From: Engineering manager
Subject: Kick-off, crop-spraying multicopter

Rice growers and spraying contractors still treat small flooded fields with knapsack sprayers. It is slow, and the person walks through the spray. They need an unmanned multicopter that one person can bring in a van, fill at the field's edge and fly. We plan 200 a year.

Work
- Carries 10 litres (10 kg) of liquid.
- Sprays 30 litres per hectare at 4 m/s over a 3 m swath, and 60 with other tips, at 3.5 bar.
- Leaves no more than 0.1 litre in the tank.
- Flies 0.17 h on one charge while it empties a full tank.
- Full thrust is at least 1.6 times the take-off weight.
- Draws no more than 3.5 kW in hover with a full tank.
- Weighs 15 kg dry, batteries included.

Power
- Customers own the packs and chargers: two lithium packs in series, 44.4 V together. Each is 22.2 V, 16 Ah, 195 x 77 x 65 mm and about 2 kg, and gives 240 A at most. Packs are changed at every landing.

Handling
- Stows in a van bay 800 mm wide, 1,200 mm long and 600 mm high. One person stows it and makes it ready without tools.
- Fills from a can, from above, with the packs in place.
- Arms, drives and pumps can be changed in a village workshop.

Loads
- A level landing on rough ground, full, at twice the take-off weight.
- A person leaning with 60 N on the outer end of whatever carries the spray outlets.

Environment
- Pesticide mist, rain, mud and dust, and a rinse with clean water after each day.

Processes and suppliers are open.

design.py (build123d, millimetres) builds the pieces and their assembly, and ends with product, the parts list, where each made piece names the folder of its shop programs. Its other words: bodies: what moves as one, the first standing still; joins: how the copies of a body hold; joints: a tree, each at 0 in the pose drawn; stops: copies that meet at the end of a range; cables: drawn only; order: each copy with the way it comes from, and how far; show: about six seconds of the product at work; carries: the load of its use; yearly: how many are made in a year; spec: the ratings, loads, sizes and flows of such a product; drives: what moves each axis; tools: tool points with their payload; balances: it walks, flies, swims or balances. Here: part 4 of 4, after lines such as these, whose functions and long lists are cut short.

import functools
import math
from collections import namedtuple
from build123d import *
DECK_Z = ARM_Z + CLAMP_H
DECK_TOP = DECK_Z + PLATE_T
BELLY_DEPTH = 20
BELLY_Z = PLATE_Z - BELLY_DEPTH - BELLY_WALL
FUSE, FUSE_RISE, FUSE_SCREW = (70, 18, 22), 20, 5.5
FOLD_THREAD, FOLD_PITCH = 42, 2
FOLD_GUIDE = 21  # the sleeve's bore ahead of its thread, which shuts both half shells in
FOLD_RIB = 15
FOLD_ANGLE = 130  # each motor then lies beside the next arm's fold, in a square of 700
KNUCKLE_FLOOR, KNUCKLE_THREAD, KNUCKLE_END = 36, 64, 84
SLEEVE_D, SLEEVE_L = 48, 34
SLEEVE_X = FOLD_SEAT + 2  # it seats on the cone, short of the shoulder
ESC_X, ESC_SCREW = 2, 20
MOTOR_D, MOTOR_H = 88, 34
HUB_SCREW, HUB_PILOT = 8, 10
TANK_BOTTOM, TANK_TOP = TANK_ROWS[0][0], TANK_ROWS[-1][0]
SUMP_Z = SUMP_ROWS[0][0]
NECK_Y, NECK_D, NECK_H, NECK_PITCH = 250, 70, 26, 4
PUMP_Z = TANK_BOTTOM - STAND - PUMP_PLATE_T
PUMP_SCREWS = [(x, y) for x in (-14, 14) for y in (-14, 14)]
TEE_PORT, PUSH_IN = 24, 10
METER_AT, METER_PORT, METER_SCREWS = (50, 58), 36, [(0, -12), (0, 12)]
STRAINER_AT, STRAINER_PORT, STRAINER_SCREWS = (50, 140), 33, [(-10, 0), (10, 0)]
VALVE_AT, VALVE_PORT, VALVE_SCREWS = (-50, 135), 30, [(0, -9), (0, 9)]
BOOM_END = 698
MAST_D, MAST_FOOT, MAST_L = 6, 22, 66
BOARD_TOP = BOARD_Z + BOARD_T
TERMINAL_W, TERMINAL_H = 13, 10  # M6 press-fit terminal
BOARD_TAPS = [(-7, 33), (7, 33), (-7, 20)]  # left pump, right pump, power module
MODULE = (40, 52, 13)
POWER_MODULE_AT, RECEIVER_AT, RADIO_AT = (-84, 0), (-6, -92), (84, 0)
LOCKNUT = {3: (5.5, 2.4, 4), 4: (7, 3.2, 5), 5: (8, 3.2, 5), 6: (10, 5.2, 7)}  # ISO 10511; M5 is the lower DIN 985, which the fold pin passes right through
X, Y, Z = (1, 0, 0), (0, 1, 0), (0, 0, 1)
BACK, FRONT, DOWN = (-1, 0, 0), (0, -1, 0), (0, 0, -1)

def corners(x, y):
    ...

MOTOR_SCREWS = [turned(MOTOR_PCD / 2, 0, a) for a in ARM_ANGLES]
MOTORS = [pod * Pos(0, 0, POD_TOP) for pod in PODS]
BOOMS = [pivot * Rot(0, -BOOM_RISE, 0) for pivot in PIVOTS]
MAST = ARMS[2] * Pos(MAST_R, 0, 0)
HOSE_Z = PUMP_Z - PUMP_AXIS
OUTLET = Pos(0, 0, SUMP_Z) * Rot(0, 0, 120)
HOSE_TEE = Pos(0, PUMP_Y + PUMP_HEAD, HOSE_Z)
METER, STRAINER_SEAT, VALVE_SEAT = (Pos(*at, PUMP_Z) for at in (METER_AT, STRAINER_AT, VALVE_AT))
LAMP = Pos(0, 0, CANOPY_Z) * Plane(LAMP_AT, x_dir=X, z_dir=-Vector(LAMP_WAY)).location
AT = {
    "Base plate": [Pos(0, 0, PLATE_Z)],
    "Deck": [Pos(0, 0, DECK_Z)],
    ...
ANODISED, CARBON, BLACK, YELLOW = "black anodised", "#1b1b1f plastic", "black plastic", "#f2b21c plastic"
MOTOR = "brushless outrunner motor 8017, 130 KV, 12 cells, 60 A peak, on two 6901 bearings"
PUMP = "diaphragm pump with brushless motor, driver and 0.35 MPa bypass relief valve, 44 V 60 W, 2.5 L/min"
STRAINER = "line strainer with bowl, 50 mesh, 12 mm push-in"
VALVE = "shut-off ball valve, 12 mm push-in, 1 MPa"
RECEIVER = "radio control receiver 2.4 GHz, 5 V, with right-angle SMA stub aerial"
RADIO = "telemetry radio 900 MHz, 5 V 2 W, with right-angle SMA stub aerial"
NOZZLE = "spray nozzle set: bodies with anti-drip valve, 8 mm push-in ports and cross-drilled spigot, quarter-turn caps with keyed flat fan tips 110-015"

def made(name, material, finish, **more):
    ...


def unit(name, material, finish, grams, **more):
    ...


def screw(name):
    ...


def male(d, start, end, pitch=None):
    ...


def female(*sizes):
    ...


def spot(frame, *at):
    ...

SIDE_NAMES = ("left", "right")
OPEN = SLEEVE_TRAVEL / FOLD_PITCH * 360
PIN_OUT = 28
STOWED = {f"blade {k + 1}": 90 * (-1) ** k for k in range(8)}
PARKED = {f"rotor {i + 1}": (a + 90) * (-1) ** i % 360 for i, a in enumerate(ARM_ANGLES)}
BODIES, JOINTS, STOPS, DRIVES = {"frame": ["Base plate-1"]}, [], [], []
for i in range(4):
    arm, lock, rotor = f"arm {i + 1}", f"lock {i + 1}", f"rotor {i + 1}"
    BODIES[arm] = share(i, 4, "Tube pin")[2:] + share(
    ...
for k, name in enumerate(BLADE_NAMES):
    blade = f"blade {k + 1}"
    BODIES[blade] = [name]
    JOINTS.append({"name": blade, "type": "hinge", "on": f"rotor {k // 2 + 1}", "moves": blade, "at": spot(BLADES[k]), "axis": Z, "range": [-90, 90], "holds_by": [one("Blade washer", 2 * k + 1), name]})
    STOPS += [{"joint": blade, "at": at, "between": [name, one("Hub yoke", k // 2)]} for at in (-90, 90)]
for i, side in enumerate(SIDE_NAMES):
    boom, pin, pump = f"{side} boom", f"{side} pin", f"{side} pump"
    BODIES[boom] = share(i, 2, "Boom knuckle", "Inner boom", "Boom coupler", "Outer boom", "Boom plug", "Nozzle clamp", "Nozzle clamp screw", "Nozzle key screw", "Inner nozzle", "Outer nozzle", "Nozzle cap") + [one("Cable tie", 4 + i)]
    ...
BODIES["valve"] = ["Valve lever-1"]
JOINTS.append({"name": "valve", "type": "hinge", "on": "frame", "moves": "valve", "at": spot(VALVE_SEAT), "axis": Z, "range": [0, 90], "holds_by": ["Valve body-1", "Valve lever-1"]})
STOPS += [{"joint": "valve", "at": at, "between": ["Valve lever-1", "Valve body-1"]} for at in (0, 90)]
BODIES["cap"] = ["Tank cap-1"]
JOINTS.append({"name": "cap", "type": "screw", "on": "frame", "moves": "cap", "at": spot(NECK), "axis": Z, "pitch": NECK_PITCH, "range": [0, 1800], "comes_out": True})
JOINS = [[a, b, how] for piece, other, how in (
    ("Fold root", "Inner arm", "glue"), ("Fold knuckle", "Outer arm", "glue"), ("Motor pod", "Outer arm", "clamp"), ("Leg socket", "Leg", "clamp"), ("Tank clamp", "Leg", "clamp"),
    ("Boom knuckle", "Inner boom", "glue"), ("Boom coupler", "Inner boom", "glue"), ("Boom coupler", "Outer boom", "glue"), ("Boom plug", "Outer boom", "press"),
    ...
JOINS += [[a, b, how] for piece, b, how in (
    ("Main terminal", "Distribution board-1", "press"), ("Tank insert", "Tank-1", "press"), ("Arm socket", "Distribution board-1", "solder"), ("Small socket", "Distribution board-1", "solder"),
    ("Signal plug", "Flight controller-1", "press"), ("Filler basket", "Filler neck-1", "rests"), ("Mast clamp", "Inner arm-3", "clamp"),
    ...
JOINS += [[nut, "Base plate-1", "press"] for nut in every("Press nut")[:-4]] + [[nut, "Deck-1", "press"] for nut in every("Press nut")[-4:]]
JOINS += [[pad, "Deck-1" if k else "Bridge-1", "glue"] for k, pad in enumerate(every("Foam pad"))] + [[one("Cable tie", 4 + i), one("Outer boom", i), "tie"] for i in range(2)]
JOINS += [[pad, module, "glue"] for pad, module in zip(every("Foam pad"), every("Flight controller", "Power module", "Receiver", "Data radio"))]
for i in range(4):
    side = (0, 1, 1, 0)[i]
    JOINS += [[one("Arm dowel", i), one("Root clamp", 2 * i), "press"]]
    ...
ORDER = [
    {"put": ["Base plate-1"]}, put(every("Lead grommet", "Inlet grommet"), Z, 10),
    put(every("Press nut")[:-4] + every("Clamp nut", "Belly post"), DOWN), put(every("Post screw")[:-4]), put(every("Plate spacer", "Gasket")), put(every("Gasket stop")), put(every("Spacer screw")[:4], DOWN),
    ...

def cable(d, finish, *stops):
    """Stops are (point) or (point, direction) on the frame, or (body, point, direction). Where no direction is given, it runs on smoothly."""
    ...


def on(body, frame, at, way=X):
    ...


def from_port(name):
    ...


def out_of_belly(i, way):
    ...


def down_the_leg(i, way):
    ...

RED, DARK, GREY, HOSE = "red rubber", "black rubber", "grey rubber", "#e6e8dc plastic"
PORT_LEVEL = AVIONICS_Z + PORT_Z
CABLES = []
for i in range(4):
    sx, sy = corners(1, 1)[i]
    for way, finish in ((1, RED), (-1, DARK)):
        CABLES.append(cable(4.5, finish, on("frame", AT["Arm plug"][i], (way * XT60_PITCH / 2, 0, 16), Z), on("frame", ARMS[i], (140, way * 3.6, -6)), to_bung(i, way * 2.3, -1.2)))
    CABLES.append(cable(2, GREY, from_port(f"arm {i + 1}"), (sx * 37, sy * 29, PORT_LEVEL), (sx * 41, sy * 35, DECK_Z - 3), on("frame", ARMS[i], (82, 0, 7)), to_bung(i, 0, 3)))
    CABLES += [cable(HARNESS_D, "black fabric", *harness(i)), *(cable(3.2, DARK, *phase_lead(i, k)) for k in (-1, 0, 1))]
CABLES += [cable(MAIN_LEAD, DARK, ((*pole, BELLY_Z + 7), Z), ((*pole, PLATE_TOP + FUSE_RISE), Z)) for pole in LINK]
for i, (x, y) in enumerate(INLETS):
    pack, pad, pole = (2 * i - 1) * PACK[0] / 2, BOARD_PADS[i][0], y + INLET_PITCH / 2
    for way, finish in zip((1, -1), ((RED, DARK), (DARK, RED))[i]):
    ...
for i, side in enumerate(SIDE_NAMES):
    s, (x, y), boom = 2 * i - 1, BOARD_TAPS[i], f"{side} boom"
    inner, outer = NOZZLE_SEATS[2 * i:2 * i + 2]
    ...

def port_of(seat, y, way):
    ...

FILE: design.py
# Liquid: sump, shut-off valve, strainer, flow meter, tee, pumps. With the valve shut the bowl comes off a full tank; with it open the tank drains there
CABLES += [
    cable(12, HOSE, on("frame", OUTLET, (26, 0, HOSE_Z - SUMP_Z)), port_of(VALVE_SEAT, -VALVE_PORT, Y)),
    cable(12, HOSE, port_of(VALVE_SEAT, VALVE_PORT, Y), ((0, STRAINER_AT[1] + STRAINER_PORT + STRAINER_AT[0], HOSE_Z), X), port_of(STRAINER_SEAT, STRAINER_PORT, FRONT)),
    cable(12, HOSE, port_of(STRAINER_SEAT, -STRAINER_PORT, FRONT), port_of(METER, METER_PORT, FRONT)),
    cable(12, HOSE, port_of(METER, -METER_PORT, FRONT), ((METER_AT[0] / 2, -15, HOSE_Z), (-5, -2, 0)), on("frame", HOSE_TEE, (0, TEE_PORT, 0), FRONT)),
    cable(2.5, GREY, from_port("meter"), ((-14, 112, PORT_LEVEL - 3), Y), (-38, 142, DECK_Z - 6), *down_the_leg(0, 2), (-85, 78, PUMP_Z - 10), (-20, 72, PUMP_Z - 13), on("frame", METER, (-14, 10, -13))),
    cable(2.5, DARK, from_port("antenna"), ((24, 108, PORT_LEVEL - 3), Y), (47, 137, DECK_Z - 8), *out_of_belly(1, 2), (80, 158, BELLY_Z - 22), on("frame", MAST, (2, 32, -48), None),
          on("frame", MAST, (9, 24, 0), Z), on("frame", MAST, (9, 0, 52), Z), on("frame", MAST, (10, 0, MAST_FOOT + MAST_L), Z)),
    cable(3, RED, ((*BOARD_TAPS[2], BOARD_TOP + 14), Z), (-22, 18, DECK_Z - 9), (-42, 19, DECK_Z + 5), (-66, 48, PORT_LEVEL + 3), ((POWER_MODULE_AT[0], MODULE[1] / 2, PORT_LEVEL), FRONT)),
    cable(2.5, GREY, from_port("power"), ((POWER_MODULE_AT[0] + MODULE[0] / 2, 0, PORT_LEVEL), BACK)),
    cable(2, GREY, from_port("radio"), ((RADIO_AT[0] - MODULE[0] / 2, 0, PORT_LEVEL), X)),
    cable(2, GREY, from_port("receiver"), ((RECEIVER_AT[0], RECEIVER_AT[1] + MODULE[0] / 2, PORT_LEVEL), FRONT)),
    cable(2.5, GREY, from_port("lamp"), ((26, -80, PORT_LEVEL), FRONT), (20, -128, DECK_TOP + 4), on("frame", LAMP, (0, 0, -20), Z)),
]

SPRAYING = {f"rotor {i + 1}": 2160 for i in range(4)} | {f"{side} pump": 1440 for side in SIDE_NAMES}
READY = STOWED | {rotor: SPRAYING[rotor] + angle for rotor, angle in PARKED.items()} | {f"lock {i + 1}": OPEN for i in range(4)} | {f"{side} pin": PIN_OUT for side in SIDE_NAMES}
FOLDED = {f"arm {i + 1}": FOLD_ANGLE for i in range(4)} | {f"{side} boom": 90 for side in SIDE_NAMES}
THRUST = 120

product = {
    "name": "Crop-spraying quadcopter, 10 litres",
    "yearly": 200,
    "pieces": {
        "Base plate": made("Base plate", "aluminium 6061-T6", ANODISED),
        "Deck": made("Deck", "aluminium 6061-T6", ANODISED),
        "Bridge": made("Bridge", "aluminium 6061-T6", ANODISED),
        "Bridge screw": screw("ISO7380 M3x8"),
        "Root clamp": made("Root clamp", "aluminium 6061-T6", ANODISED),
        "Arm dowel": unit("slotted spring pin ISO 8752 4 x 8, heavy duty, zinc flake", "spring steel", "zinc steel", 0.5),
        "Clamp bolt": screw("ISO4762 M4x60"),
        "Clamp nut": screw("CLINCH M4"),
        "Plate spacer": made("Plate spacer", "aluminium 6061-T6", ANODISED),
        "Spacer screw": screw("ISO7380 M4x10"),
        "Canopy": made("Canopy", "ASA", "#d8190f plastic"),
        "Gasket": made("Gasket", "foam", "black foam"),
        "Gasket stop": unit("round spacer M3 x 2, bore 3.2, outside 6, nylon", "PA6", "black plastic", 0.05),
        "Arm seal": made("Arm seal", "foam", "black foam"),
        "Canopy screw": screw("ISO7380 M3x8"),
        "Press nut": screw("CLINCH M3"),
        "Lamp": unit("LED status lamp 5 V 1 W with push button, 22 mm panel hole, short body, IP67", "PC", "#fff4d8 plastic", 16),
        "Belly": made("Belly", "ASA", "#a5140e plastic"),
        "Belly post": unit("hexagon standoff M3 x 20, female-female, 5.5 across flats, brass", "brass", "brass", 3.5, threads=[female(3, (0, 0, z), (0, 0, BELLY_DEPTH / 2)) for z in (0, BELLY_DEPTH)]),
        "Post screw": screw("ISO7380 M3x8"),
        "Grommet": unit("rubber grommet for a 20 mm hole, 20 x 15, 1.5 mm panel", "rubber", "black rubber", 1.8, flexible=True),
        "Lead grommet": unit("slit multi-hole sealing grommet for a 20 mm hole, leads of 2 to 3.5 mm, 2 mm panel, IP65", "rubber EPDM", "black rubber", 2.8, flexible=True),
        "Inlet grommet": unit("slit multi-hole sealing grommet for a 26 mm hole, two leads of 8.5 mm, 2 mm panel, IP65", "rubber EPDM", "black rubber", 3.7, flexible=True),
        "Inner arm": unit("carbon fibre tube 35 x 32, cut to 230 and drilled", "carbon fibre", CARBON, 56.3),
        "Arm bung": unit("slit cable bung for a 32 mm duct, one 10 mm cable", "rubber EPDM", "black rubber", 7, flexible=True),
        "Fold root": made("Fold root", "aluminium 6061-T6", ANODISED),
        "Fold knuckle": made("Fold knuckle", "aluminium 6061-T6", ANODISED, threads=[male(FOLD_THREAD, (KNUCKLE_THREAD, 0, 0), (SLEEVE_X + FOLD_GUIDE - FOLD_PITCH, 0, 0), FOLD_PITCH)]),
        "Fold bush": made("Fold bush", "stainless steel 303", "stainless steel"),
        "Fold spring": unit("disc spring DIN 2093 A, 12.5 x 6.2 x 0.7, 660 N, stainless", "stainless spring steel 301", "stainless steel", 0.5, flexible=True),
        "Fold pin": unit("shoulder screw 6 x 30, M5, ISO 7379, stainless", "stainless steel 304", "stainless steel", 10, threads=[male(5, (0, 0, -2 * FOLD_RIB), (0, 0, -2 * FOLD_RIB - 9.5))]),
        "Fold nut": unit("hexagon lock nut DIN 985 M5, with nylon ring, stainless", "stainless steel 304", "stainless steel", 1.2, threads=[female(5, (0, 0, 0), (0, 0, LOCKNUT[5][1]))]),
        "Lock sleeve": made("Lock sleeve", "aluminium 6061-T6", ANODISED, threads=[female(FOLD_THREAD, (0, 0, FOLD_GUIDE), (0, 0, SLEEVE_L), FOLD_PITCH)]),
        "Tube pin": unit("grooved pin 4 x 6, round head, stainless, ISO 8746", "stainless steel 303", "stainless steel", 1),
        "Outer arm": unit("carbon fibre tube 35 x 32, cut to 325 and drilled", "carbon fibre", CARBON, 79.5),
        "Motor pod": made("Motor pod", "aluminium 6061-T6", ANODISED),
        "Pod clamp screw": screw("ISO4762 M4x16"),
        "Pod key screw": screw("ISO7380 M3x5"),
        "Pod cover": made("Pod cover", "aluminium 5052-H32", ANODISED),
        "Cover screw": screw("ISO7380 M3x8"),
        "Motor controller": unit("brushless speed controller 80 A, 6 to 14 cells, field-oriented, potted", "aluminium", "dark grey plastic", 85, threads=[female(3, (0, y, 0), (0, y, 6)) for y in (-ESC_SCREW, ESC_SCREW)]),
        "Phase plug": unit("three-pole keyed motor plug, 40 A lasting, 80 A peak", "PA6", YELLOW, 6),
        "Controller screw": screw("ISO7380 M3x6"),
        "Motor screw": screw("ISO4762 M4x8"),
        "Motor base": unit(MOTOR, "aluminium 7075", ANODISED, 85, threads=[female(4, (x, y, 0), (x, y, 6)) for x, y in MOTOR_SCREWS]),
        "Motor stator": unit(MOTOR, "copper on silicon steel", "copper", 270),
        "Motor bearing outer ring": unit(MOTOR, "bearing steel", "steel", 7),
        "Motor bearing inner ring": unit(MOTOR, "bearing steel", "steel", 4),
        "Motor magnets": unit(MOTOR, "neodymium", "nickel", 60),
        "Motor bell": unit(MOTOR, "aluminium and steel", "#35322f paint", 150, threads=[female(3, (x, y, MOTOR_H), (x, y, MOTOR_H - 5)) for x, y in corners(HUB_SCREW, HUB_SCREW)]),
        "Hub yoke": made("Hub yoke", "aluminium 7075-T6", "grey anodised"),
        "Hub plate": made("Hub plate", "aluminium 7075-T6", "grey anodised"),
        "Hub screw": screw("ISO4762 M3x25"),
        "Blade bolt": {"bought": "ISO10642 M6x30", "finish": "zinc steel"},  # class 10.9, drawn up to 9 kN on its bush: a blade pulls with 2.1 kN at full speed
        "Blade nut": {"bought": "ISO7040 M6", "finish": "zinc steel"},  # class 05
        "Blade bush": made("Blade bush", "stainless steel 303", "stainless steel"),
        "Blade spring": unit("disc spring DIN 2093 C, 20 x 10.2 x 0.5, 254 N, stainless", "stainless spring steel 301", "stainless steel", 0.9, flexible=True),
        "Blade washer": made("Blade washer", "acetal (POM)", BLACK),
        "Anticlockwise blade": unit("folding propeller blade 28 x 8 inch, anticlockwise", "carbon-filled nylon", "dark grey plastic", 58),
        "Clockwise blade": unit("folding propeller blade 28 x 8 inch, clockwise", "carbon-filled nylon", "dark grey plastic", 58),
        "Leg socket": made("Leg socket", "aluminium 6061-T6", ANODISED),
        "Socket screw": screw("ISO4762 M4x12"),
        "Socket clamp screw": screw("ISO4762 M4x16"),
        "Leg": unit("carbon fibre tube 20 x 18, cut to 382 and drilled", "carbon fibre", CARBON, 36),
        "Tee half": made("Tee half", "PA6-GF30", BLACK),
        "Tee screw": screw("TAPPING 4.2x16"),
        "Skid": made("Skid", "aluminium 6061-T6", ANODISED),
        "Front foam": unit("foam grip tube 30 x 19.4 x 175, EPDM", "foam", "black foam", 9, flexible=True),
        "Rear foam": unit("foam grip tube 30 x 19.4 x 175, EPDM", "foam", "black foam", 9, flexible=True),
        "Skid plug": unit("ribbed end plug for tube dia. 20 x 1-2", "LDPE", BLACK, 1.5, flexible=True),
        "Cable tie": unit("cable tie 3.6 x 140, nylon, 180 N", "PA66", BLACK, 0.6, flexible=True),
        "Tank": made("Tank", "HDPE", "#f3f0e4 plastic"),
        "Tank insert": {"bought": "INSERT M5x8"},
        "Tank spacer": unit("aluminium round spacer M5 x 5, plain, outside 15", "aluminium", "aluminium", 2.1),
        "Tank washer": unit("heavy washer DIN 7349 M5, 5.3 x 15 x 2, stainless", "stainless steel 304", "stainless steel", 2.4),
        "Tank screw": screw("ISO4762 M5x16"),
        "Tank clamp": made("Tank clamp", "aluminium 6061-T6", ANODISED),
        "Ledge screw": screw("ISO4762 M5x20"),
        "Tank clamp screw": screw("ISO4762 M4x16"),
        "Tank outlet": unit("spin-weld tank outlet elbow, 12 mm push-in", "HDPE", BLACK, 12),
        "Filler neck": unit("spin-weld filler neck, thread 70 x 4", "HDPE", "#f3f0e4 plastic", 30, threads=[male(NECK_D, (0, 0, 0), (0, 0, -18), NECK_PITCH)]),
        "Filler basket": unit("filler strainer basket for a 70 mm neck", "PP", "white plastic", 16),
        "Cap seal": unit("flat seal 69 x 58 x 2.4, FKM", "rubber FKM", "black rubber", 4),
        "Tank cap": unit("vented screw cap 70 x 4", "PP", BLACK, 26, threads=[female(NECK_D, (0, 0, -15), (0, 0, 0), NECK_PITCH)]),
        "Battery tray": made("Battery tray", "aluminium 5052-H32", ANODISED),
        "Battery grip": unit("self-adhesive anti-slip rubber sheet 1 mm, cut to 152 x 193", "rubber EPDM", "black rubber", 34),
        "Battery buffer": unit("self-adhesive rubber strip 8 x 1, cut to 152", "rubber EPDM", "black rubber", 1.4),
        "Battery": unit("lithium polymer pack 6 cells, 22.2 V, 16 Ah, 15 C, with protection board, thermistor and balance lead", "lithium polymer", "#23204f plastic", 1980),
        "Battery strap": unit("hook-and-loop battery strap 25 x 550", "webbing", "black fabric", 14, flexible=True),
        "Battery socket": unit("QS8 panel socket, two 8 mm contacts, 150 A lasting, 300 A peak", "PA66", YELLOW, 26),
        "Battery socket screw": screw("ISO7380 M3x10"),
        "Battery plug": unit("QS8 anti-spark plug, two 8 mm contacts, 150 A lasting, 300 A peak", "PA66", YELLOW, 22),
        "Link fuse": unit("slow bolt-down fuse 300 A, 80 V DC, breaks 3 kA, in a closed carrier for two 16 mm2 leads", "PA66", BLACK, 60, threads=[female(3, (0, y, 0), (0, y, 8)) for y in (-FUSE_SCREW, FUSE_SCREW)]),
        "Fuse screw": screw("ISO7380 M3x8"),
        "Pump plate": made("Pump plate", "aluminium 5052-H32", ANODISED),
        "Pump housing": unit(PUMP, "aluminium", BLACK, 95, threads=[female(4, (x, y, 0), (x, y, -8)) for x, y in PUMP_SCREWS]),
        "Pump stator": unit(PUMP, "copper on silicon steel", "copper", 75),
        "Pump diaphragm": unit(PUMP, "rubber FKM", "black rubber", 10),
        "Pump rotor": unit(PUMP, "steel", "steel", 55),
        "Pump head": unit(PUMP, "PA6", BLACK, 105),
        "Pump plate screw": screw("ISO7380 M4x8"),
        "Flow meter": unit("turbine flow meter 0.3 to 6 L/min, 5 V, 12 mm push-in", "acetal", BLACK, 45, threads=[female(4, (x, y, 0), (x, y, -8)) for x, y in METER_SCREWS]),
        "Hose tee": unit("push-in tee, 12 mm tube", "PBT", BLACK, 20),
        "Inlet pipe": unit("nylon pipe 12 x 9, cut to 39", "PA12", HOSE, 2),
        "Valve body": unit(VALVE, "PP", BLACK, 26, threads=[female(4, (x, y, 0), (x, y, -8)) for x, y in VALVE_SCREWS]),
        "Valve lever": unit(VALVE, "PP", BLACK, 8),
        "Strainer head": unit(STRAINER, "PP", BLACK, 38, threads=[female(4, (x, y, 0), (x, y, -8)) for x, y in STRAINER_SCREWS]),
        "Strainer bowl": unit(STRAINER, "PP", "#c02a1c plastic", 18),
        "Boom rail": made("Boom rail", "aluminium 7075-T6", ANODISED),
        "Rail clamp screw": screw("ISO4762 M4x16"),
        "Fork plate": made("Fork plate", "aluminium 7075-T6", ANODISED),
        "Fork stop": unit("slotted spring pin ISO 8752 5 x 20, heavy duty, zinc flake", "spring steel", "zinc steel", 1.9),
        "Fork bolt": screw("ISO7380 M4x30"),
        "Fork nut": screw("ISO10511 M4"),
        "Boom bolt": screw("ISO7380 M6x30"),
        "Boom nut": screw("ISO7040 M6"),
        "Boom washer": made("Boom washer", "stainless steel 304", "stainless steel"),
        "Detent pin": unit("pull pin 6 x 20 with sprung ball and folding ring, stainless", "stainless steel 304", "stainless steel", 9.2),
        "Boom knuckle": made("Boom knuckle", "aluminium 7075-T6", ANODISED),
        "Inner boom": unit("carbon fibre tube 20 x 18, cut to 284", "carbon fibre", CARBON, 26),
        "Boom coupler": made("Boom coupler", "aluminium 6061-T6", ANODISED),
        "Outer boom": unit("carbon fibre tube 20 x 18, cut to 382", "carbon fibre", CARBON, 36),
        "Boom plug": unit("ribbed end plug for tube dia. 20 x 1-2", "LDPE", BLACK, 1.5, flexible=True),
        "Nozzle clamp": made("Nozzle clamp", "aluminium 6061-T6", ANODISED),
        "Nozzle clamp screw": screw("ISO4762 M3x16"),
        "Nozzle key screw": screw("ISO4762 M3x16"),
        "Inner nozzle": unit(NOZZLE, "PA6", BLACK, 26),
        "Outer nozzle": unit(NOZZLE, "PA6", BLACK, 23),
        "Nozzle cap": unit(NOZZLE, "acetal", "#1fa866 plastic", 6),
        "Mast clamp": made("Mast clamp", "aluminium 6061-T6", ANODISED),
        "Mast clamp screw": screw("ISO4762 M3x16"),
        "Mast set screw": screw("ISO4026 M3x5"),
        "Mast": made("Mast", "aluminium 7075-T6", "clear anodised"),
        "Antenna": unit("satellite receiver with compass, 5 V, 50 mm puck", "ASA", BLACK, 38),
        "Distribution board": made("Distribution board", "FR4", "green"),
        "Board spacer": unit("nylon spacer sleeve M3 x 6, outside 6", "PA6", "white plastic", 0.2),
        "Board screw": screw("ISO4762 M3x12"),
        "Main terminal": unit("press-fit board terminal M6, 25 pins, tinned brass, 250 A", "brass", "nickel", 13, threads=[female(6, (0, 0, 0.5), (0, 0, TERMINAL_H))]),
        "Cable lug": unit("ring terminal 16 mm2, M6, with heat-shrink sleeve", "copper", "nickel", 7),
        "Terminal washer": unit("spring lock washer M6, DIN 127 B, 6.1 x 11.8 x 1.6", "spring steel", "zinc steel", 0.8),
        "Terminal screw": screw("ISO7380 M6x12"),
        "Terminal cover": unit("clip-on insulating cover for an M6 board terminal with lug", "PA66", BLACK, 3, flexible=True),
        "Arm socket": unit("XT60PW-F board socket, 60 A peak", "PA6", YELLOW, 5),
        "Arm plug": unit("XT60-M plug, 60 A peak", "PA6", YELLOW, 4),
        "Small socket": unit("XT30UPB-F board socket, 15 A", "PA6", YELLOW, 1),

        "Small plug": unit("XT30U-M plug, 15 A", "PA6", YELLOW, 1),
        "Foam pad": made("Foam pad", "foam", "grey foam"),
        "Flight controller": unit("agricultural flight controller with gyroscopes, accelerometers and barometer, 5 V 5 W", "aluminium", "#30343a paint", 87),
        "Power module": unit("power module 11 to 60 V in, 5 V 3 A out, fused, with voltage sensing", "aluminium", ANODISED, 41),
        "Receiver": unit(RECEIVER, "ABS", BLACK, 18),
        "Receiver aerial": unit(RECEIVER, "TPE", BLACK, 6),
        "Data radio": unit(RADIO, "aluminium", ANODISED, 35),
        "Radio aerial": unit(RADIO, "TPE", BLACK, 6),
        "Signal plug": unit("JST GH latching plug", "PA66", "white plastic", 0.3),
    },
    "bodies": BODIES,
    "joins": JOINS,
    "joints": JOINTS,
    "stops": STOPS,
    "drives": DRIVES,
    "tools": [{"on": "Tank-1", "at": [0, 0, (TANK_BOTTOM + TANK_TOP) / 2], "payload_kg": 10}],
    "balances": True,
    "cables": CABLES,
    "order": ORDER,
    "show": [{"light": True, "seconds": 0.3}, {"move": SPRAYING, "seconds": 3.5, "steady": True}, {"move": READY, "seconds": 1}, {"move": FOLDED, "seconds": 1.6}],
    "carries": [{"on": ["Tank-1"], "newtons": 100}],
    "spec": {
        "grams": 15000,
        "volts": 44.4, "watts": 3500, "run_hours": 0.17,
        "loads": [{"on": "Motor pod-1", "newtons": THRUST, "way": Z, "at": spot(MOTORS[0])},  # all four arms are alike
                  {"on": "Outer boom-2", "newtons": 60, "way": DOWN, "at": spot(BOOMS[1], BOOM_END, 0, 0)}],
        "flows": [{"of": "water", "bar": 3.5, "in": spot(OUTLET, 0, 0, 1), "out": spot(cap, 0, 0, -13), "open": {"valve": 0}, "shut": {"valve": 90}, "bore": 1} for cap in AT["Nozzle cap"]],
    },
}
